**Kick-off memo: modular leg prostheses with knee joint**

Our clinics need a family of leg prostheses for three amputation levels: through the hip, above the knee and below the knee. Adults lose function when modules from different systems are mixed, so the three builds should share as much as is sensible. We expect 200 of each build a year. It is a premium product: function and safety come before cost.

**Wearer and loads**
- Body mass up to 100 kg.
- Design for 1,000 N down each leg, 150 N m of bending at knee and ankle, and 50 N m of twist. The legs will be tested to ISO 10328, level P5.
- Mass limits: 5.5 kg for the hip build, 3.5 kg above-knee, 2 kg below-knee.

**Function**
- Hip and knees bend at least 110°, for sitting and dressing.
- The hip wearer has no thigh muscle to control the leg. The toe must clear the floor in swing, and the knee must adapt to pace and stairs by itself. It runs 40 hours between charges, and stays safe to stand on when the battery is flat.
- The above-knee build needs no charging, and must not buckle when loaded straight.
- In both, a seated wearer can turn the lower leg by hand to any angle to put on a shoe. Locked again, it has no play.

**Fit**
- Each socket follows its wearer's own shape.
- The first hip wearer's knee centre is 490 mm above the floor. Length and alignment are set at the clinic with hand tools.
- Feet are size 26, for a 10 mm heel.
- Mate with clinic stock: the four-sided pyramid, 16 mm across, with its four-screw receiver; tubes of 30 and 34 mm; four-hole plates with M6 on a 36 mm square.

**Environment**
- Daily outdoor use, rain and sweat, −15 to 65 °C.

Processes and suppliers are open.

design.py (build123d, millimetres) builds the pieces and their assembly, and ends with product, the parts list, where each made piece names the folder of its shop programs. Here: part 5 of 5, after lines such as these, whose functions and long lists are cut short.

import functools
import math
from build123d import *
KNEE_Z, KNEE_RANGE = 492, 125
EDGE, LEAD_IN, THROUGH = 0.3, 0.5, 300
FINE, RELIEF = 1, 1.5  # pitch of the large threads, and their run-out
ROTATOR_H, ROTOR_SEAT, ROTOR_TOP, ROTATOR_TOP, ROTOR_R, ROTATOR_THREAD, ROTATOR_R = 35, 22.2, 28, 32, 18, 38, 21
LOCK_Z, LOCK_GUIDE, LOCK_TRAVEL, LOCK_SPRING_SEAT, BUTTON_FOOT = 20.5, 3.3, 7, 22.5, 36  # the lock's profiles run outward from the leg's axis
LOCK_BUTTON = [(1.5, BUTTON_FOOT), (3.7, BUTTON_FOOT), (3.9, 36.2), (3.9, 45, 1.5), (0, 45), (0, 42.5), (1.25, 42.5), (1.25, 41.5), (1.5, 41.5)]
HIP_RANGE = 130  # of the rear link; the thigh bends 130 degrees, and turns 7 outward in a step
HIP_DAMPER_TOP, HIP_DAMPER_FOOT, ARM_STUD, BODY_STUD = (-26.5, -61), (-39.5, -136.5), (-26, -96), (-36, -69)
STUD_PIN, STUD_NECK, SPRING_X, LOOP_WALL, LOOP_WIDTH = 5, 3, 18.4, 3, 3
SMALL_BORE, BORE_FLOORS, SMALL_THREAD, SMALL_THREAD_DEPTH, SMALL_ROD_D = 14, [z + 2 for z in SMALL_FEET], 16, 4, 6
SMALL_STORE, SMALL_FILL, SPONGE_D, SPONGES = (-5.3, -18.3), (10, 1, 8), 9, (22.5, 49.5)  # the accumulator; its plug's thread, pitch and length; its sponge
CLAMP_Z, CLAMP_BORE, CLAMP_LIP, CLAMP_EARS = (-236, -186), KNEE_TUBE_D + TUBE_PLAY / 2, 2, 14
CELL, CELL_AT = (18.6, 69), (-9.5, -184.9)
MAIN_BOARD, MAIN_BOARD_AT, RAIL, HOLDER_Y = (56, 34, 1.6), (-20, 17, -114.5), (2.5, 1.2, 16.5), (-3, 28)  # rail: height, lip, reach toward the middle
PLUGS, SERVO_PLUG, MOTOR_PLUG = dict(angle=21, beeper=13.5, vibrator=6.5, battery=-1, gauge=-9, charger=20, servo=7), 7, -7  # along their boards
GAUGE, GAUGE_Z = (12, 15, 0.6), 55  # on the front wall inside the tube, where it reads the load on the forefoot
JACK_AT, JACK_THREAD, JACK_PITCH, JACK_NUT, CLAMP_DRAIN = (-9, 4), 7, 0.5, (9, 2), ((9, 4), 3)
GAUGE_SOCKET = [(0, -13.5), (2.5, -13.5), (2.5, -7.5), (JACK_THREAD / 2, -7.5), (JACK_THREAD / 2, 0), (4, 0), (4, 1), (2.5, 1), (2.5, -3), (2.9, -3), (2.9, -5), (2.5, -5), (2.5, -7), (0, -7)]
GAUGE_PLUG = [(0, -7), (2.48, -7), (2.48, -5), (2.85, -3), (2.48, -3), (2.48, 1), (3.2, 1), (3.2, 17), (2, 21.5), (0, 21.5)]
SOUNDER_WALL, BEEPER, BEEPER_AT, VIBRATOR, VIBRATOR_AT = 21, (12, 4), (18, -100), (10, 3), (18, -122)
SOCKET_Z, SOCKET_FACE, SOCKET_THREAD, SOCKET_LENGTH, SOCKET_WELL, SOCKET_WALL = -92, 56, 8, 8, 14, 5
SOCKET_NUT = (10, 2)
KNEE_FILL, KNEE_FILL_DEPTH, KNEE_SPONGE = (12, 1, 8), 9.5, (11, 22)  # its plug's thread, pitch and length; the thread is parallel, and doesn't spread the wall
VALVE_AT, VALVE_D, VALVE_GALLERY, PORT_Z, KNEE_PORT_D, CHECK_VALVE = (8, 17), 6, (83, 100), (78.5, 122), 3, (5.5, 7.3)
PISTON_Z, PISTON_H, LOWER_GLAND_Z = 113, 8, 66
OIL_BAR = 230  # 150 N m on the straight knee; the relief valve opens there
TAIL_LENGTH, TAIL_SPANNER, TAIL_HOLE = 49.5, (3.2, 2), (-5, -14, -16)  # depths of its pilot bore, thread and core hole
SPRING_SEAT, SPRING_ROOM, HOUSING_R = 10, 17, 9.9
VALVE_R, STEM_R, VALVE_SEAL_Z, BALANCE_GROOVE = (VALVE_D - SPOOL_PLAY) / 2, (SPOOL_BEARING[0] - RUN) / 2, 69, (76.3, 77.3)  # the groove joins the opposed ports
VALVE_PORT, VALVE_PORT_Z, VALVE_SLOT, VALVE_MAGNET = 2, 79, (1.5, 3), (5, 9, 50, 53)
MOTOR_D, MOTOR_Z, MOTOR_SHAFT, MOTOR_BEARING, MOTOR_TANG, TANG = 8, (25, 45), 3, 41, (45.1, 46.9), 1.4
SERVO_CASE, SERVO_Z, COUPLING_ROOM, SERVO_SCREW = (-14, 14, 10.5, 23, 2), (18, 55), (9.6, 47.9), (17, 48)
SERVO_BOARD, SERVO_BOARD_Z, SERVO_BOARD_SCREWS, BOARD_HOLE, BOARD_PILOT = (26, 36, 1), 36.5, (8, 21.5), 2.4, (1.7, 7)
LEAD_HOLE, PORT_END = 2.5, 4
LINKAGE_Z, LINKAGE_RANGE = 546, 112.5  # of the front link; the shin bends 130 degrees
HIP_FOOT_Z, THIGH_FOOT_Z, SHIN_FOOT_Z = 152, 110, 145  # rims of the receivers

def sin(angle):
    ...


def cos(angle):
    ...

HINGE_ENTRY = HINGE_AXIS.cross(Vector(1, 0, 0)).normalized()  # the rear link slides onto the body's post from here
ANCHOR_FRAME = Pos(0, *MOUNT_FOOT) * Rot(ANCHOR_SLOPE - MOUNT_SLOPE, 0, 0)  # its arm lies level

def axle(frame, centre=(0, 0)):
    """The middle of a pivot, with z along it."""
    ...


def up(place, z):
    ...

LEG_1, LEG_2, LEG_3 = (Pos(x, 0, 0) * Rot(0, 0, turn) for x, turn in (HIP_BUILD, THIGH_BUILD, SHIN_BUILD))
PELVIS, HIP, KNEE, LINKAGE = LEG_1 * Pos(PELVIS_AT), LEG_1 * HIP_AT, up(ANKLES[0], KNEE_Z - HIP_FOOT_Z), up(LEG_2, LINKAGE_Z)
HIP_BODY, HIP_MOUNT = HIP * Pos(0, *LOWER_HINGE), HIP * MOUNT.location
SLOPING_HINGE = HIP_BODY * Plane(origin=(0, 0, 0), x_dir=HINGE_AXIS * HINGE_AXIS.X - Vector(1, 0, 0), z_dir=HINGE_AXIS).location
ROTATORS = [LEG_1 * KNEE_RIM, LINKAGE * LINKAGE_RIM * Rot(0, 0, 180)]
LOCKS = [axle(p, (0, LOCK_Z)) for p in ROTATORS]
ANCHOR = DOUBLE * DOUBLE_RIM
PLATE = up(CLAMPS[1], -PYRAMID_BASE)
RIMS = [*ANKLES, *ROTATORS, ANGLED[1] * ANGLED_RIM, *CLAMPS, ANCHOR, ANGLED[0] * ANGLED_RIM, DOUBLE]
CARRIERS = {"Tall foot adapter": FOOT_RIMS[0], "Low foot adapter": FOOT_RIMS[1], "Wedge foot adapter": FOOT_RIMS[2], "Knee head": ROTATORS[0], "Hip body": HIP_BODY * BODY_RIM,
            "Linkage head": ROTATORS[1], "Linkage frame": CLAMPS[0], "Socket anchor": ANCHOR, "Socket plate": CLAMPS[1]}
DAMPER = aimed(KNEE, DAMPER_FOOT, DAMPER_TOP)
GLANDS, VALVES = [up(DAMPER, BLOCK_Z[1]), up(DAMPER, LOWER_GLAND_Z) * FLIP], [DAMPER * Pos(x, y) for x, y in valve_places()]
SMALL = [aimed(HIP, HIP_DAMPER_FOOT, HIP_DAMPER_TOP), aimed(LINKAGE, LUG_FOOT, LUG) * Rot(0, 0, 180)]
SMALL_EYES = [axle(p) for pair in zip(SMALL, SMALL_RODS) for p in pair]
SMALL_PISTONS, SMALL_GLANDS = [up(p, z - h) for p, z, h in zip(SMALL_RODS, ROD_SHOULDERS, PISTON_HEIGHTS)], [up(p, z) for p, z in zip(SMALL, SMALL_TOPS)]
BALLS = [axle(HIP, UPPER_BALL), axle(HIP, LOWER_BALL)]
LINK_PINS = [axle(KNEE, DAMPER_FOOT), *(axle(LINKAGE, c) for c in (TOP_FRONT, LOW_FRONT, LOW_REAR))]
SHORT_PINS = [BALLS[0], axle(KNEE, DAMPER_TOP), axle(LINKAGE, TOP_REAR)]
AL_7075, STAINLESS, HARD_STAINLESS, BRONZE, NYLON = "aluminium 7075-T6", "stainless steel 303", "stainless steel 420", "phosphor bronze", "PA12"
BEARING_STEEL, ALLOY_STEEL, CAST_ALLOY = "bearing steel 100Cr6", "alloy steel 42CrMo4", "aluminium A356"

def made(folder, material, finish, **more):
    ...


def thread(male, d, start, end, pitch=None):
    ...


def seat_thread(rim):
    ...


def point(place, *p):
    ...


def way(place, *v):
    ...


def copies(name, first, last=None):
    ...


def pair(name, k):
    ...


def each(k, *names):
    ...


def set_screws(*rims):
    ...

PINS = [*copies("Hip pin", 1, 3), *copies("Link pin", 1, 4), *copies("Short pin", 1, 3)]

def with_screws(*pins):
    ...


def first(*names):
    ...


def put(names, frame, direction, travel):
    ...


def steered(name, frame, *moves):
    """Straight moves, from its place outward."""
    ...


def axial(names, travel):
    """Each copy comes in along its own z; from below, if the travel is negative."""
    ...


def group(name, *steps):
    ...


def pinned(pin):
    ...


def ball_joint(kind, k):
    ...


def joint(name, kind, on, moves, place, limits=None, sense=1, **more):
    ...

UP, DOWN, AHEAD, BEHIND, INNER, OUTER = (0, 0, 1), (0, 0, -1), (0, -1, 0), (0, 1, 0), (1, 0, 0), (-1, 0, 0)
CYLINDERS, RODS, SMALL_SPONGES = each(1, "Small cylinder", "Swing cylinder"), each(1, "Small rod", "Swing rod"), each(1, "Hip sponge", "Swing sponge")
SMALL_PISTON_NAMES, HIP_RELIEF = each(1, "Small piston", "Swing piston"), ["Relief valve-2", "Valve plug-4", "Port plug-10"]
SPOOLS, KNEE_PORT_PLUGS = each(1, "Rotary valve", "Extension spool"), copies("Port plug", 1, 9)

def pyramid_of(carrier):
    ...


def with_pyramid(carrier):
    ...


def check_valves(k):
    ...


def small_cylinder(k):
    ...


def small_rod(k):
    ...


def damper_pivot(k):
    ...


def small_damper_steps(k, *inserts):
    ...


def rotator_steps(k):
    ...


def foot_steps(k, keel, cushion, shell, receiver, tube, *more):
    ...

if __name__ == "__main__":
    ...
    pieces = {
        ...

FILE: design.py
        "Left foot shell": made("left_foot_shell", "rubber EPDM", "#edbca3 plastic"),
        "Sole leaf": made("sole_leaf", AL_7075, "black anodised"),
        "Keel": made("keel", ALLOY_STEEL, "black paint"),
        "Low keel": made("low_keel", ALLOY_STEEL, "black paint"),
        "Front leaf": made("front_leaf", AL_7075, "black anodised"),
        "Heel cushion": made("heel_cushion", "rubber EPDM", "black rubber"),
        "Low heel cushion": made("low_heel_cushion", "rubber EPDM", "black rubber"),
        "Tall foot adapter": made("tall_foot_adapter", AL_7075, "#333235 anodised", threads=[seat_thread(Pos(0, 0, HIP_FOOT_Z))]),
        "Low foot adapter": made("low_foot_adapter", AL_7075, "#333235 anodised", threads=[seat_thread(Pos(0, 0, THIGH_FOOT_Z))]),
        "Wedge foot adapter": made("wedge_foot_adapter", AL_7075, "aluminium", threads=[seat_thread(Pos(0, 0, SHIN_FOOT_Z))]),
        "Hip bolt": {"bought": "ISO4762 M8x20", "finish": "stainless steel"},
        "Thread-lock bolt": {"bought": "ISO7380 M8x20", "finish": "stainless steel"},
        "Plate washer": {"bought": "ISO7089 M8", "finish": "stainless steel"},
        "Toe screw": {"bought": "ISO10642 M4x8", "finish": "stainless steel"},
        "Anchor screw": {"bought": "ISO10642 M4x12", "finish": "stainless steel"},
        "Socket screw": {"bought": "ISO10642 M6x70", "finish": "stainless steel"},
        "Plate bolt": {"bought": "ISO7380 M8x16", "finish": "stainless steel"},
        "Leaf bolt": {"bought": "ISO7380 M6x12", "finish": "stainless steel"},
        "End screw": {"bought": "ISO7380 M5x8", "finish": "stainless steel"},
        "Set screw": {"bought": "ISO4026 M8x12", "finish": "blackened steel"},
        "Pinch screw": {"bought": "ISO4762 M5x16", "finish": "blackened steel"},
        "Sunk screw": {"bought": "ISO10642 M6x16", "finish": "steel"},
        "Cover screw": {"bought": "ISO4762 M3x8", "finish": "stainless steel"},
        "Servo screw": {"bought": "ISO4762 M3x16", "finish": "stainless steel"},
        "Board screw": {"bought": "TAPPING 2.2x6.5"},
        "Rivet": {"bought": "RIVET 4x6", "finish": "aluminium"},
        "Hip dowel": {"bought": "ISO2338 6x12"},
        "Cross pin": {"bought": "ISO2338 3x30", "finish": "stainless steel"},
        "Eye dowel": {"bought": "hardened dowel pin ISO 8734 C1 6 x 16", "material": "stainless steel 420", "finish": "steel", "grams": 3.5},
        "Short dowel": {"bought": "hardened dowel pin ISO 8734 C1 6 x 14", "material": "stainless steel 420", "finish": "steel", "grams": 3},
        "Long dowel": {"bought": "hardened dowel pin ISO 8734 C1 6 x 45", "material": "stainless steel 420", "finish": "steel", "grams": 10},
        "Valve stop": {"bought": "hardened dowel pin ISO 8734 C1 1.5 x 4", "material": "stainless steel 420", "finish": "steel", "grams": 0.06},
        "Eye shim": {"bought": "shim washer DIN 988 6 x 12 x 0.5", "material": "stainless steel", "finish": "steel", "grams": 0.3},
        "Bush": {"bought": "PTFE-lined flanged bush 8 x 10 x 5.5, ISO 3547, flange 15", "material": "bronze", "finish": "bronze", "grams": 2},
        "Long bush": {"bought": "PTFE-lined flanged bush 8 x 10 x 9.5, ISO 3547, flange 15", "material": "bronze", "finish": "bronze", "grams": 3},
        "Hip spring": {"bought": "square-section ring 13 x 3 x 3, polyurethane 70 Shore A", "material": "TPU", "finish": "#d9701e rubber", "grams": 0.7},
        "Spool bearing": {"bought": "thrust ball bearing F5-10M", "material": "bearing steel", "finish": "steel", "grams": 1.2},
        "Hip bearing ring": {"bought": "spherical plain bearing GE8C", "material": "bearing steel", "finish": "steel", "grams": 3},
        "Hip bearing ball": {"bought": "spherical plain bearing GE8C", "material": "bearing steel", "finish": "steel", "grams": 4},
        "Eye bearing ring": {"bought": "spherical plain bearing GE6C", "material": "bearing steel", "finish": "steel", "grams": 2},
        "Eye bearing ball": {"bought": "spherical plain bearing GE6C", "material": "bearing steel", "finish": "steel", "grams": 2},
        "Needle bearing": {"bought": "drawn cup needle bearing HK1416 2RS, sealed", "material": "bearing steel", "finish": "steel", "grams": 13},
        "Adjuster seal": {"bought": "ORING 2.5x1", "material": "rubber NBR"},
        "Valve seal": {"bought": "ORING 4.2x1", "material": "rubber NBR"},
        "Small rod seal": {"bought": "ORING 5.8x1.5", "material": "rubber NBR"},
        "Rod seal": {"bought": "PTFE rod seal 10 x 14.9 x 2.2 with NBR energiser, 400 bar", "material": "rubber NBR", "finish": "black rubber", "grams": 0.3},
        "Piston seal": {"bought": "PTFE piston seal 22 x 17.1 x 2.2 with NBR energiser, 400 bar", "material": "rubber NBR", "finish": "black rubber", "grams": 0.5},
        "Wiper": {"bought": "wiper ring 10 x 14 x 2", "material": "rubber NBR", "finish": "black rubber", "grams": 0.2},
        "Small bore seal": {"bought": "ORING 11.5x1.5", "material": "rubber NBR"},
        "Bore seal": {"bought": "ORING 20.5x1.5", "material": "rubber NBR"},
        "Port plug": {"bought": "expander sealing plug 3 mm", "material": "stainless steel", "finish": "steel", "grams": 0.2},
        "Gallery plug": {"bought": "expander sealing plug 4 mm", "material": "stainless steel", "finish": "steel", "grams": 0.3},
        "Valve plug": {"bought": "expander sealing plug 5.5 mm", "material": "stainless steel", "finish": "steel", "grams": 0.9},

        "Small fill plug": {"bought": "headless screw plug M10 x 1, parallel, with sealant", "material": "stainless steel", "finish": "steel", "grams": 4, "threads": [thread(True, SMALL_FILL[0], 0, -SMALL_FILL[2], SMALL_FILL[1])]},
        "Knee fill plug": {"bought": "headless screw plug M12 x 1, parallel, with sealant", "material": "stainless steel", "finish": "steel", "grams": 6, "threads": [thread(True, KNEE_FILL[0], 0, -KNEE_FILL[2], KNEE_FILL[1])]},
        "Hip sponge": {"bought": "closed-cell NBR sponge cord 9 mm, cut to 22.5", "material": "rubber NBR", "finish": "black rubber", "grams": 0.4},
        "Swing sponge": {"bought": "closed-cell NBR sponge cord 9 mm, cut to 49.5", "material": "rubber NBR", "finish": "black rubber", "grams": 1},
        "Knee sponge": {"bought": "closed-cell NBR sponge cord 11 mm, cut to 22", "material": "rubber NBR", "finish": "black rubber", "grams": 0.7},
        "Forward check valve": {"bought": "insert check valve 5.5 mm 280 bar, forward flow", "material": "stainless steel", "finish": "steel", "grams": 1},
        "Reverse check valve": {"bought": "insert check valve 5.5 mm 280 bar, reverse flow", "material": "stainless steel", "finish": "steel", "grams": 1},
        "Relief valve": {"bought": "insert relief valve 5.5 mm, opening at 230 bar", "material": "stainless steel", "finish": "steel", "grams": 1},
        "Valve motor": {"bought": "8 mm coreless gear motor 3.6 V 0.5 W, planetary 100:1", "finish": "steel", "grams": 6},
        "Valve motor shaft": {"bought": "8 mm coreless gear motor 3.6 V 0.5 W, planetary 100:1", "finish": "steel", "grams": 0.3},
        "Valve magnet": {"bought": "encoder ring magnet 9 x 5 x 3, diametral", "material": "NdFeB", "finish": "nickel", "grams": 0.8},
        "Knee magnet": {"bought": "encoder ring magnet 26 x 18 x 2.5, diametral", "material": "NdFeB", "finish": "nickel", "grams": 5},
        "Angle sensor": {"bought": "potted Hall angle sensor 3.3 V with lead and plug", "finish": "black plastic", "grams": 1},
        "Load gauge": {"bought": "strain gauge full bridge 1000 ohm, sealed, with coiled lead", "finish": "#b8742a plastic", "grams": 0.3},
        "Gauge socket": {"bought": "sealed push-pull panel socket, size 00, 4 poles, with lead and plug", "finish": "nickel", "grams": 3, "threads": [thread(True, JACK_THREAD, 0, GAUGE_SOCKET[2][1], JACK_PITCH)]},
        "Gauge nut": {"bought": "panel nut M7 x 0.5", "material": "brass", "finish": "nickel", "grams": 0.5, "threads": [thread(False, JACK_THREAD, 0, -JACK_NUT[1], JACK_PITCH)]},
        "Gauge plug": {"bought": "sealed push-pull cable plug, size 00, 4 poles", "finish": "nickel", "grams": 3},
        "Battery": {"bought": "Li-ion battery 18650 3.6 V 2.6 Ah with protection, thermistor, lead and plug", "finish": "#2a5caa plastic", "grams": 48},
        "Beeper": {"bought": "piezo beeper 12 mm 3 V with lead and plug", "finish": "black plastic", "grams": 1},
        "Vibrator": {"bought": "coin vibrator 10 mm 3 V 0.2 W with lead and plug", "finish": "steel", "grams": 1},
        "Charging socket": {"bought": "sealed DC panel socket 3.5 mm 5 V 1 A with lead and plug", "finish": "black plastic", "grams": 2, "threads": [thread(True, SOCKET_THREAD, 0, -SOCKET_LENGTH, FINE)]},
        "Socket nut": {"bought": "panel nut M8 x 1", "material": "brass", "finish": "nickel", "grams": 0.6, "threads": [thread(False, SOCKET_THREAD, 0, -SOCKET_NUT[1], FINE)]},
        "Socket flap": {"bought": "dust cap for a 3.5 mm socket", "material": "silicone", "finish": "#57545a rubber", "grams": 0.4},
        "Right sock": {"bought": "knitted polyethylene protective foot sock", "material": "fabric", "finish": "black fabric", "grams": 15},
        "Left sock": {"bought": "knitted polyethylene protective foot sock", "material": "fabric", "finish": "black fabric", "grams": 15},
        "Air valve": {"bought": "one-way suction socket valve with 16 mm bond-in seat", "material": "ABS", "finish": "#3a383b plastic", "grams": 10},
        "Expulsion valve": {"bought": "one-way expulsion check valve 10 mm, bond-in", "material": "ABS", "finish": "#858386 plastic", "grams": 1},
        "End pad": {"bought": "distal end pad 65 mm, open-cell", "material": "foam", "finish": "grey foam", "grams": 10},
        "Front strap": {"bought": "hook-and-loop closure for orthoses, 50 mm, trimmed to the socket", "material": "fabric", "finish": "#3e3c3f fabric", "grams": 12},
        "Hook pad": {"bought": "hook-and-loop closure for orthoses, 50 mm, trimmed to the socket", "material": "fabric", "finish": "#3e3c3f fabric", "grams": 5},
        "Back strap": {"bought": "polyester webbing 50 mm, doubled", "material": "fabric", "finish": "#3e3c3f fabric", "grams": 12},
    }

    bodies = {
        "sockets": each(1, "Pelvic shell", "Thigh shell", "Shin shell"),
        "hip rear link": ["Hip rear link-1", *with_screws("Hip pin-1", "Hip pin-2"), *pair("Wedge washer", 1), *pair("Arm stud", 1)],
        "hip front link": ["Hip front link-1", *pair("Hip bearing ring", 1), *damper_pivot(2)],
        "thigh": [*each(1, "Hip body", "Hip cover", "Thigh tube", "Rotator top"), "Hip bearing ball-2", *with_screws("Hip pin-3"), *pair("Long bush", 2), *damper_pivot(1),
                  *(c for name in ("Lower spacer", "Body stud", "Hip spring", "Angled adapter", "Black collar", "Pinch screw") for c in pair(name, 1)), *set_screws(6, 10), *pyramid_of("Hip body")],
        "hip cylinder": [*small_cylinder(1), *HIP_RELIEF], "hip rod": small_rod(1),
        "knee head": [*each(1, "Knee head", "Knee magnet", "Rotator base", "Rotator ring", "Lock housing", "Lock spring"), *pair("Needle bearing", 1),
                      *with_screws("Short pin-2"), *set_screws(4), *pyramid_of("Knee head")],
        "button 1": each(1, "Lock pin", "Lock button"),
        "shin": [*each(1, "Knee frame", "Rear cover", "Knee shaft", "Tube clamp", "Angle sensor", "Charging socket", "Socket nut", "Socket flap", "Battery", "Cell saddle", "Main board", "Beeper",
                       "Vibrator", "Board holder", "Knee tube", "Load gauge", "Spigot receiver", "Tall foot adapter", "Keel", "Sole leaf", "Heel cushion", "Right foot shell", "Right sock"),
                 *(c for name in ("Thrust washer", "Axle cap", "Sunk screw", "Thread-lock bolt", "Toe screw") for c in pair(name, 1)), *pair("Bumper", 2), "Pinch screw-5",
                 *copies("Cover screw", 1, 4), *with_screws("Link pin-1"), *set_screws(1), *each(1, "Gauge socket", "Gauge nut", "Gauge plug"), *pyramid_of("Tall foot adapter")],
        "knee cylinder": [*each(1, "Knee cylinder", "Spring housing", "Extension spring", "Valve retainer", "Valve stop", "Servo case", "Servo screw", "Servo board"), *check_valves(3),
                          *each(1, "Relief valve", "Knee sponge", "Knee fill plug"), "Valve plug-3", *pair("Bush", 1), *KNEE_PORT_PLUGS,
                          *(c for name in ("Gland", "Bore seal", "Rod seal", "Wiper", "Valve motor", "Spool bearing", "Board screw") for c in pair(name, 1))],
        "knee rod": [*each(1, "Piston rod", "Piston", "Tail rod", "Piston seal"), *pair("Bush", 2)],
        "flexion spool": [SPOOLS[0], *each(1, "Valve magnet", "Valve seal", "Valve coupler", "Valve motor shaft")],
        "extension spool": [SPOOLS[1], *each(2, "Valve magnet", "Valve seal", "Valve coupler", "Valve motor shaft")],
        "linkage head": ["Linkage head-1", *each(2, "Rotator base", "Rotator ring", "Lock housing", "Lock spring"), *pair("Long bush", 3), *pair("Bush", 4), *pair("Bumper", 3),
                         *damper_pivot(4), *set_screws(5), *pyramid_of("Linkage head")],
        "button 2": each(2, "Lock pin", "Lock button"),
        "linkage front link": [*each(1, "Linkage front link", "Upper cover"), *pair("Long bush", 4), *with_screws("Link pin-2")],
        "linkage rear link": ["Linkage rear link-1", *pair("Bush", 3), *with_screws("Short pin-3")],
        "linkage shin": [*each(1, "Linkage frame", "Knee band", "Lower cover", "Clamp adapter", "Silver collar", "Long tube", "Long receiver", "Low foot adapter", "Low keel",
                               "Low heel cushion", "Left foot shell", "Left sock"), "Sole leaf-2", "Pinch screw-3", *pair("Thread-lock bolt", 2), *pair("Toe screw", 2),
                         *with_screws("Link pin-3", "Link pin-4"), *damper_pivot(3), *set_screws(2, 7), *pyramid_of("Linkage frame"), *pyramid_of("Low foot adapter")],
        "linkage cylinder": [*small_cylinder(2), "Swing spring-1"], "linkage rod": small_rod(2),
    }

    bush_seats = {"Long bush": ["Hip upper link", "Hip body", "Linkage head", "Linkage front link"], "Bush": ["Spring housing", "Piston rod", "Linkage rear link", "Linkage head"]}
    forks = ["Hip rear link", "Hip rear link", "Hip body", "Knee frame", "Linkage front link", "Linkage frame", "Linkage frame", "Hip upper link", "Knee head", "Linkage rear link"]
    pressed = [*((pair(name, k + 1), f"{seat}-1") for name, seats in bush_seats.items() for k, seat in enumerate(seats)), *(([pin], f"{fork}-1") for pin, fork in zip(PINS, forks)),
               ([*pair("Hip bearing ring", 1), "Short dowel-1"], "Hip front link-1"), (pair("Arm stud", 1), "Hip rear link-1"), (HIP_RELIEF, CYLINDERS[0]),
               ([*pair("Body stud", 1), "Long dowel-1"], "Hip body-1"), (["Hip dowel-1"], "Hip upper link-1"),
               (["Long dowel-2"], "Linkage frame-1"), (["Eye dowel-1"], "Linkage head-1"),
               *(([f"Eye bearing ring-{2 * k - 1}", f"Valve plug-{k}", *pair("Gallery plug", k), *check_valves(k)], CYLINDERS[k - 1]) for k in (1, 2)),
               *(([f"Eye bearing ring-{2 * k}"], RODS[k - 1]) for k in (1, 2)),
               ([*KNEE_PORT_PLUGS, "Valve plug-3", "Relief valve-1", *check_valves(3)], "Knee cylinder-1"), (pair("Needle bearing", 1), "Knee head-1"),
               (["Socket flap-1"], "Charging socket-1"), (["Valve stop-1"], "Valve retainer-1"), (["Knee shaft-1"], "Knee frame-1"), (["Air valve-1"], "Inner socket-1")]
    glued = [(each(1, "Pelvic lining", "Anchor plate"), "Pelvic shell-1"), (each(1, "Pelvic lining", "Crest pad"), "Pelvic wing-1"),
             (pair("Bumper", 1), "Hip upper link-1"), (pair("Bumper", 3), "Linkage head-1"), (pair("Wedge washer", 1), "Hip rear link-1"),
             ([*pair("Bumper", 2), *each(1, "Tube clamp", "Cell saddle", "Angle sensor", "Beeper", "Vibrator", "Board holder")], "Knee frame-1"),
             (["Knee magnet-1"], "Knee head-1"), (pair("Valve motor", 1), "Servo case-1"), *(([f"Valve magnet-{k}"], SPOOLS[k - 1]) for k in (1, 2)),
             (["Upper cover-1"], "Linkage front link-1"), (each(1, "Knee band", "Lower cover"), "Linkage frame-1"), (each(1, "Socket anchor", "Air valve"), "Thigh shell-1"),
             ([*each(1, "Backing plate", "Expulsion valve"), *copies("Screw sleeve", 1, 4)], "Shin shell-1"), (["End pad-1"], "Backing plate-1"),
             (each(1, "Spigot receiver", "Load gauge"), "Knee tube-1"), (["Long receiver-1"], "Long tube-1"), (["Short receiver-1"], "Short tube-1"),
             (["Sole leaf-1", "Keel-1"], "Heel cushion-1"), (["Sole leaf-2", "Low keel-1"], "Low heel cushion-1"), (["Sole leaf-3", "Keel-2"], "Heel cushion-2"),
             *((pyramid_of(carrier)[1:], f"{carrier}-1") for carrier in CARRIERS),
             *((each(k, "Lock housing", "Rotator ring"), f"Rotator base-{k}") for k in (1, 2))]
    clamped = [(pair("Angled adapter", 1), "Thigh tube-1"), (["Tube clamp-1"], "Knee tube-1"), (["Clamp adapter-1"], "Long tube-1"), (["Short clamp adapter-1"], "Short tube-1"),
               *(([f"Black collar-{k}"], f"Angled adapter-{k}") for k in (1, 2)), (["Silver collar-1"], "Clamp adapter-1"), (["Silver collar-2"], "Short clamp adapter-1"),
               (["Cell saddle-1"], "Battery-1")]
    joins = [*([c, seat, kind] for kind, rows in (("press", pressed), ("glue", glued), ("clamp", clamped)) for names, seat in rows for c in names),
             ["Right foot shell-1", "Sole leaf-1", "snap"], ["Left foot shell-1", "Sole leaf-2", "snap"], ["Right foot shell-2", "Sole leaf-3", "snap"],
             ["Hip cover-1", "Hip body-1", "snap"], ["Gauge plug-1", "Gauge socket-1", "snap"],
             ["Sealing sleeve-1", "Shin shell-1", "press"], ["Sealing sleeve-1", "Liner-1", "press"]]  # the sleeve is rolled on and grips by its stretch

    # The hip has no flexion stop of its own: its cover comes to lie on the socket
    joints = [
        joint("hip", "hinge", "sockets", "hip rear link", axle(HIP), [0, HIP_RANGE], -1, holds_by="hand", lifted=True),
        joint("hip lower hinge", "hinge", "hip rear link", "thigh", SLOPING_HINGE),
        joint("hip upper ball", "ball", "sockets", "hip front link", BALLS[0]),
        joint("hip damper foot", "ball", "thigh", "hip cylinder", SMALL[0]),
        joint("hip damper", "slide", "hip cylinder", "hip rod", SMALL_GLANDS[0]),
        joint("rotator 1", "hinge", "thigh", "knee head", up(ROTATORS[0], ROTOR_TOP), [-180, 180], after={"release 1": LOCK_TRAVEL}, holds_by=each(1, "Lock pin", "Rotator top")),
        joint("release 1", "slide", "knee head", "button 1", up(LOCKS[0], LOCK_SPRING_SEAT), [0, LOCK_TRAVEL], -1),
        joint("knee", "hinge", "knee head", "shin", axle(KNEE), [0, KNEE_RANGE], after={"rotator 1": 0}, holds_by="hand", lifted=True),
        joint("knee damper foot", "hinge", "shin", "knee cylinder", LINK_PINS[0]),
        joint("knee damper", "slide", "knee cylinder", "knee rod", GLANDS[0]),
        joint("flexion valve", "hinge", "knee cylinder", "flexion spool", up(VALVES[0], VALVE_SEAL_Z), [0, 90]),
        joint("extension valve", "hinge", "knee cylinder", "extension spool", up(VALVES[1], VALVE_SEAL_Z), [0, 90]),
        joint("rotator 2", "hinge", "sockets", "linkage head", up(ROTATORS[1], ROTOR_TOP), [-180, 180], after={"release 2": LOCK_TRAVEL}, holds_by=each(2, "Lock pin", "Rotator top")),
        joint("release 2", "slide", "linkage head", "button 2", up(LOCKS[1], LOCK_SPRING_SEAT), [0, LOCK_TRAVEL], -1),
        joint("linkage knee", "hinge", "linkage head", "linkage front link", LINK_PINS[1], [0, LINKAGE_RANGE], holds_by="hand", lifted=True),
        joint("linkage lower front pin", "hinge", "linkage front link", "linkage shin", LINK_PINS[2]),
        joint("linkage lower rear pin", "hinge", "linkage shin", "linkage rear link", LINK_PINS[3]),
        joint("linkage damper foot", "hinge", "linkage shin", "linkage cylinder", SMALL_EYES[2]),
        joint("linkage damper", "slide", "linkage cylinder", "linkage rod", SMALL_GLANDS[1]),
    ]

    order = [
        *small_damper_steps(1, *HIP_RELIEF), *small_damper_steps(2, "Swing spring-1"), *rotator_steps(1), *rotator_steps(2),
        # The knee's damper and servo
        *(group(f"gland {k}", first(f"Gland-{k}"), axial(each(k, "Rod seal", "Bore seal"), -12), axial(f"Wiper-{k}", 5)) for k in (1, 2)),
        *(group(f"spool {k}", first(SPOOLS[k - 1]), axial(f"Valve seal-{k}", 20), axial(f"Spool bearing-{k}", -20)) for k in (1, 2)),
        group("valves", first("Valve retainer-1"), [put(f"@spool {k}", DAMPER, UP, 20) for k in (1, 2)], axial("Valve stop-1", 10), axial(pair("Valve magnet", 1), -10)),
        group("piston rod", first("Piston rod-1"), axial(pair("Bush", 2), 10), put("@gland 1", DAMPER, DOWN, 45), axial(each(1, "Piston", "Piston seal"), -25)),
        group("servo", first("Servo case-1"), [put(each(k, "Valve motor", "Valve motor shaft"), DAMPER, UP, 35) for k in (1, 2)],
              axial([*pair("Valve coupler", 1), "Servo board-1", *pair("Board screw", 1)], 12)),
        group("knee damper", first("Knee cylinder-1"), axial(check_valves(3), -45), axial("Relief valve-1", 60), axial(["Valve plug-3", *KNEE_PORT_PLUGS], 15),
              put("@piston rod", DAMPER, UP, 40), put("@gland 2", DAMPER, DOWN, 25), axial(each(1, "Tail rod", "Extension spring", "Spring housing"), -70),
              put("@valves", DAMPER, DOWN, 90), put("@servo", DAMPER, DOWN, 70), axial("Servo screw-1", 70), axial(pair("Bush", 1), 10),
              axial(each(1, "Knee sponge", "Knee fill plug"), 35)),
        # The knee
        group("knee works", with_pyramid("Knee head"), axial([*pair("Needle bearing", 1), "Knee magnet-1"], 20), put("@knee damper", KNEE, BEHIND, 40), pinned("Short pin-2"),
              axial(pair("Thrust washer", 1), 5)),
        group("rear cover", first("Rear cover-1"), axial(each(1, "Charging socket", "Socket flap"), 15), axial("Socket nut-1", -10)),
        group("cell", first("Cell saddle-1"), put("Battery-1", KNEE, BEHIND, 20)),
        group("tube clamp", first("Tube clamp-1"), axial("Gauge socket-1", 70), axial("Gauge nut-1", -20)),
        group("knee", first("Knee frame-1"), put("@tube clamp", KNEE, DOWN, 70), axial(pair("Bumper", 2), 30),
              steered("Board holder-1", KNEE, (15, 0, 0), (0, 60, 0)), put("Main board-1", KNEE, BEHIND, 80),
              [steered(c, KNEE, (-20, 0, 0), (0, 60, 0)) for c in each(1, "Beeper", "Vibrator")],
              steered("@cell", KNEE, (0, 1.5, 0), (0, 0, 28), (0, 70, 0)), steered("Angle sensor-1", KNEE, (15, 0, 0), (0, 0, 50)),
              put("@knee works", KNEE, BEHIND, 90), axial("Knee shaft-1", 70), axial([*pair("Axle cap", 1), *pair("Sunk screw", 1)], 20), pinned("Link pin-1"),
              put("@rear cover", KNEE, BEHIND, 40), axial(copies("Cover screw", 1, 4), 25), axial("Gauge plug-1", 60)),
        # The hip
        group("rear link", first("Hip rear link-1"), axial(pair("Arm stud", 1), 20), [put(c, HIP, DOWN, 30) for c in pair("Wedge washer", 1)]),
        group("front link", first("Hip front link-1"), ball_joint("Hip", 1), ball_joint("Hip", 2), axial([*pair("Upper spacer", 1), *pair("Lower spacer", 1)], 10)),
        group("upper link", first("Hip upper link-1"), axial([*pair("Long bush", 1), *pair("Bumper", 1)], 12), axial(each(1, "Hip dowel", "Hip plate"), -15)),
        group("hip", with_pyramid("Hip body"), axial(pair("Long bush", 2), 25), put("@small damper 1", HIP, AHEAD, 50), axial("Long dowel-1", 55),
              put("@rear link", HIP, HINGE_ENTRY, 60), pinned("Hip pin-2"),
              [{"put": [c], "in_place": "opened"} for c in pair("Hip spring", 1)], axial(pair("Body stud", 1), -15),
              put("@front link", HIP, AHEAD, 40), pinned("Hip pin-3"), axial("Short dowel-1", -45),
              put("@upper link", HIP, UP, 40), pinned("Hip pin-1"), pinned("Short pin-1"), put("Hip cover-1", HIP, AHEAD, 30)),
        # The linkage knee
        group("linkage rear", first("Linkage rear link-1"), axial(pair("Bush", 3), 15)),
        group("linkage head", with_pyramid("Linkage head"), axial([*pair("Long bush", 3), *pair("Bush", 4), *pair("Bumper", 3)], 15), put("@small damper 2", LINKAGE, BEHIND, 30),
              axial("Eye dowel-1", 30), put("@linkage rear", LINKAGE, BEHIND, 40), pinned("Short pin-3")),
        group("linkage front", first("Linkage front link-1"), axial(pair("Long bush", 4), 15), put("Upper cover-1", LINKAGE, AHEAD, 20)),
        group("linkage knee", with_pyramid("Linkage frame"), put("@linkage head", LINKAGE, BEHIND, 70), pinned("Link pin-4"), axial("Long dowel-2", 55),
              put("@linkage front", LINKAGE, AHEAD, 60), pinned("Link pin-3"), pinned("Link pin-2"),
              [put(c, LINKAGE, AHEAD, 20) for c in each(1, "Lower cover", "Knee band")]),
        # The feet, each with its tube
        *foot_steps(1, *each(1, "Keel", "Heel cushion", "Right foot shell", "Spigot receiver", "Knee tube")),
        *foot_steps(2, *each(1, "Low keel", "Low heel cushion", "Left foot shell", "Long receiver", "Long tube")),
        *foot_steps(3, *each(2, "Keel", "Heel cushion", "Right foot shell"), "Short receiver-1", "Short tube-1",
                    put("Front leaf-1", LEG_3, AHEAD, 50), axial("Leaf bolt-1", 20)),
        # The sockets
        group("pelvic socket", first("Pelvic shell-1"), put("Anchor plate-1", HIP * ANCHOR_FRAME, AHEAD, 90), axial(pair("Anchor screw", 1), 20),
              put("Pelvic lining-1", PELVIS, INNER, 170), put("Pelvic wing-1", PELVIS, INNER, 170),
              put("Crest pad-1", PELVIS, INNER, 40), put(each(1, "Front strap", "Hook pad"), PELVIS, AHEAD, 30), put("Back strap-1", PELVIS, BEHIND, 30),
              axial(copies("Rivet", 1, 4), 15)),
        group("anchor", with_pyramid("Socket anchor")), group("socket plate", with_pyramid("Socket plate")),
        group("thigh socket", first("Thigh shell-1"), put("@anchor", ANCHOR, UP, 25), axial(each(1, "Anchor cap", "Inner socket"), 350), axial("Air valve-1", 20)),
        group("shin socket", first("Shin shell-1"), axial(each(1, "Backing plate", "End pad"), 160), axial(["Expulsion valve-1", *copies("Screw sleeve", 1, 4)], 60),
              put("@socket plate", PLATE, UP, 20), axial(copies("Socket screw", 1, 4), 75), axial("Liner-1", 160), axial("Sealing sleeve-1", 260)),
        # At the clinic, from each foot up
        group("above-knee build", first("@column 2"), axial("Silver collar-1", 40), axial("Clamp adapter-1", -40), axial("Pinch screw-3", 25), put("@linkage knee", LEG_2, UP, 25),
              axial(set_screws(7), 15), put("@rotator 2", LEG_2, UP, 25), axial(set_screws(5), 15), axial(["Double receiver-1", *set_screws(11)], 20),
              put("@thigh socket", LEG_2, UP, 25), axial(set_screws(9), 15)),
        group("below-knee build", first("@column 3"), axial("Silver collar-2", 40), axial("Short clamp adapter-1", -40), axial("Pinch screw-4", 25), put("@shin socket", LEG_3, UP, 25),
              axial(set_screws(8), 15)),
        first("@column 1"), *axial("Load gauge-1", 110), put("@knee", KNEE, UP, 60), *axial("Pinch screw-5", 35),
        put("@rotator 1", KNEE, UP, 25), *axial(set_screws(4), 15), put("Angled adapter-1", RIMS[9], UP, 25), *axial(set_screws(10), 15),
        *axial(["Black collar-1", "Thigh tube-1", "Black collar-2"], 30), *axial("Angled adapter-2", -30), *axial(pair("Pinch screw", 1), 25),
        put("@hip", HIP, UP, 25), *axial(set_screws(6), 15), put("@pelvic socket", HIP_MOUNT, DOWN, 30), put("Plate washer-1", HIP_MOUNT, BEHIND, 20),
        *axial(each(1, "Hip bolt", "Plate bolt"), 50),
        put("@above-knee build", LEG_2, UP, 20), put("@below-knee build", LEG_3, UP, 20),
    ]


    def lead(d, *stations):
        """A lead in the knee, through points on the frame or on the damper."""
        frames = {"shin": KNEE, "knee cylinder": DAMPER}
        return {"d": d, "finish": "black rubber", "through": [[on, point(frames[on], *p), way(frames[on], *v)] for on, p, v in stations]}


    def plug(name, sense, aside=0):
        """Where a lead enters its plug at the main board's front edge (sense 1) or rear edge."""
        return "shin", (MAIN_BOARD_AT[0] + 3, MAIN_BOARD_AT[1] - sense * MAIN_BOARD[1] / 2, MAIN_BOARD_AT[2] + PLUGS[name] + aside), (0, sense, 0)


    gauge_top, jack_z = HIP_FOOT_Z + GAUGE_Z + GAUGE[1] - KNEE_Z, CLAMP_Z[1] - CLAMP_LIP
    locked = {"rotator 1": 0, "rotator 2": 0}
    product = {
        "name": "Modular leg prostheses with knee joint: hip, above-knee and below-knee builds",
        "yearly": 200,
        "pieces": pieces, "bodies": bodies, "joins": joins, "joints": joints, "order": order,
        "loops": [{"between": ["hip front link", "thigh"], "type": "ball", "at": point(BALLS[1]), "axis": way(BALLS[1])},
                  {"between": ["hip rod", "hip front link"], "type": "ball", "at": point(SMALL_EYES[1]), "axis": way(SMALL_EYES[1])},
                  {"between": ["knee rod", "knee head"], "at": point(SHORT_PINS[1]), "axis": way(SHORT_PINS[1])},
                  {"between": ["linkage rear link", "linkage head"], "at": point(SHORT_PINS[2]), "axis": way(SHORT_PINS[2])},
                  {"between": ["linkage rod", "linkage head"], "at": point(SMALL_EYES[3]), "axis": way(SMALL_EYES[3])}],
        "stops": [{"joint": "hip", "at": 0, "between": ["Hip rear link-1", "Bumper-1"]}, {"joint": "knee", "at": 0, "between": ["Knee head-1", "Bumper-3"]},
                  {"joint": "knee", "at": KNEE_RANGE, "between": ["Knee head-1", "Knee frame-1"]}, {"joint": "linkage knee", "at": 0, "between": ["Linkage front link-1", "Bumper-5"]},
                  {"joint": "linkage knee", "at": LINKAGE_RANGE, "between": ["Linkage rear link-1", "Linkage head-1"]},
                  {"joint": "flexion valve", "at": 90, "between": ["Rotary valve-1", "Valve stop-1"]},
                  *({"joint": f"release {k}", "at": at, "between": each(k, *names)} for k in (1, 2)
                    for at, *names in ((0, "Lock pin", "Rotator base"), (LOCK_TRAVEL, "Lock button", "Lock housing")))],
        # The hip springs are stretched in standing, and pull the thigh forward as the swing starts
        "springs": [*({"copy": f"Hip spring-{k}", "from": ["hip rear link", point(HIP, s * SPRING_X, *ARM_STUD)], "to": ["thigh", point(HIP, s * SPRING_X, *BODY_STUD)]}
                      for k, s in ((1, 1), (2, -1))),
                    {"copy": "Extension spring-1", "from": ["knee cylinder", point(DAMPER, 0, 0, SPRING_SEAT)], "to": ["knee rod", point(DAMPER, 0, 0, PISTON_Z - TAIL_LENGTH)]},
                    {"copy": "Swing spring-1", "from": ["linkage cylinder", point(SMALL[1], 0, 0, BORE_FLOORS[1])], "to": ["linkage rod", point(SMALL_PISTONS[1])]},
                    *({"copy": f"Lock spring-{k}", "from": [head, point(LOCKS[k - 1], 0, 0, LOCK_SPRING_SEAT)], "to": [f"button {k}", point(LOCKS[k - 1], 0, 0, LOCK_BUTTON[0][1])]}
                      for k, head in ((1, "knee head"), (2, "linkage head")))],
        # The wearer moves the limbs; the only motors turn the knee's two valves
        "drives": [{"joint": name, "by": each(k, "Valve motor", "Valve motor shaft"), "rated": 0.02, "peak": 0.05, "speed": 700} for k, name in ((1, "flexion valve"), (2, "extension valve"))],
        # Rails: 5 V 0.7 A from the charging socket to the charger; 3.6 V, 0.6 A at most, from the battery to the regulator, the vibrator and the motor bridges;
        # 3.3 V 30 mA from the regulator to controller, radio and sensors. Each valve motor hangs on a MOSFET bridge of the servo board, whose Hall sensors read the valves;
        # two five-core ribbons join it to the main board. Angle sensor, load gauge, beeper and vibrator each have a plug on the main board. There is no stop button.
        # The flexion valve opens only when the gauge shows load on the forefoot under a straight knee; before the battery runs out, the controller sets it to high resistance.
        # If the voltage fails suddenly, a voltage watch and a 0.47 F capacitor behind a diode, both on the servo board, turn it there against its stop.
        # Both boards are varnished against rain and sweat, and their plugs are greased.
        "cables": [
            lead(1.4, ("shin", (0, CELL_AT[0], CELL_AT[1] + CELL[1]), UP), ("shin", (-8, -9, -112.5), OUTER), plug("battery", 1)),
            lead(1.6, ("shin", (0, -14, gauge_top), UP), *(("shin", (9 * cos(a), 9 * sin(a), gauge_top + 14 + a / 30), (-sin(a), cos(a), 0.2)) for a in range(0, 900, 90)),
                 ("shin", (*JACK_AT, jack_z - GAUGE_PLUG[-1][1]), UP)),
            lead(1.2, ("shin", (*JACK_AT, jack_z - GAUGE_SOCKET[0][1]), UP), ("shin", (-14, -4, -152), UP), ("shin", (-15.5, -7, -131), UP), plug("gauge", 1)),
            lead(1.2, ("shin", (-23, 0, -17), DOWN), ("shin", (-20, -5, -45), DOWN), ("shin", (-18, -6, -85), DOWN), plug("angle", 1)),
            lead(1, ("shin", (20, 12, BEEPER_AT[1]), AHEAD), ("shin", (16, -9, -100), (-1, -2, 0)), ("shin", (0, -16, -100), OUTER), ("shin", (-15, -10, -100), (-1, 2, 0)), plug("beeper", 1)),
            lead(1, ("shin", (20.5, 13, VIBRATOR_AT[1]), AHEAD), ("shin", (16, -9, -112), (-1, -2, 1)), ("shin", (0, -16, -107), OUTER), ("shin", (-15, -10, -107), (-1, 2, 0)), plug("vibrator", 1)),
            lead(1.2, ("shin", (-2, SOCKET_FACE - SOCKET_LENGTH, SOCKET_Z), (-2, -1, 0)), ("shin", (-12, 45.5, -93), (-3, -1, 0)), plug("charger", -1)),
            *(lead(1, ("knee cylinder", (half, SERVO_CASE[3] + 2.5, SERVO_BOARD_Z + SERVO_PLUG + 3), UP), ("knee cylinder", (half - 2, 28, 60), (-1, 0, 2)),
                   ("shin", (-13, 47, half - 107), (-2, -1, 0)), plug("servo", -1, half)) for half in (2, -2)),
            *(lead(0.8, ("knee cylinder", (s * 12, VALVE_AT[1], MOTOR_Z[0] + LEAD_HOLE / 2 + core), (s, 0, 0)), ("knee cylinder", (s * 16.5, 22, 31 + core), BEHIND),
                   ("knee cylinder", (s * 12.5, SERVO_CASE[3] + 2.5, SERVO_BOARD_Z + MOTOR_PLUG + core), (-s, 0, 0))) for s in (1, -1) for core in (0.5, -0.5)),
        ],
        "show": [{"move": {**locked, "knee": 62, "hip": 35, "linkage knee": 68, "extension valve": 45}, "seconds": 0.8},
                 {"move": {**locked, "knee": 0, "hip": 48, "linkage knee": 0, "flexion valve": 70, "extension valve": 0}, "seconds": 0.7},
                 {"move": {**locked, "knee": 0, "hip": 0}, "seconds": 0.9},
                 {"move": {**locked, "knee": 95, "hip": 102, "linkage knee": 95, "flexion valve": 30}, "seconds": 1.2},
                 {"move": {"release 1": LOCK_TRAVEL, "release 2": LOCK_TRAVEL}, "seconds": 0.2},
                 {"move": {"rotator 1": -60, "rotator 2": 60}, "seconds": 0.7},
                 {"move": locked, "seconds": 0.7},
                 {"move": {"release 1": 0, "release 2": 0}, "seconds": 0.2},
                 {"move": {**locked, "knee": 0, "hip": 0, "linkage knee": 0, "flexion valve": 0}, "seconds": 1.1}],
        "carries": [{"on": [shell], "newtons": 1000} for shell in each(1, "Pelvic shell", "Thigh shell", "Shin shell")],
        "beside": [*each(1, "Shin shell", "Liner", "Sealing sleeve", "Socket plate", "Short tube", "Short receiver", "Wedge foot adapter", "Front leaf", "Leaf bolt"),
                   "Short clamp adapter-1", *each(2, "Silver collar", "Keel", "Heel cushion", "Right foot shell", "Right sock"), "Sole leaf-3", "Pinch screw-4", *pair("Toe screw", 3),
                   *each(1, "Backing plate", "End pad", "Expulsion valve"), *copies("Socket screw", 1, 4), *copies("Screw sleeve", 1, 4), *pair("Thread-lock bolt", 3), *set_screws(3, 8),
                   *pyramid_of("Wedge foot adapter"), *pyramid_of("Socket plate")],
        "stands": False,  # each socket is held by its wearer
        "spec": {"grams": 11100,
                 "size": [None, None, 1060], "volts": 3.6, "watts": 0.2, "run_hours": 40, "use": "outdoor", "celsius": [-15, 65],
                 "loads": [{"in": "Knee cylinder-1", "bar": OIL_BAR}],
                 "flows": [{"of": "oil", "bar": OIL_BAR, "in": point(DAMPER, 0, -8, 95), "out": point(DAMPER, 0, -8, PORT_Z[1] + LEAD_IN), "bore": VALVE_PORT,
                            "open": {"flexion valve": 0, "extension valve": 90}, "shut": {"flexion valve": 90, "extension valve": 90}}]},
    }
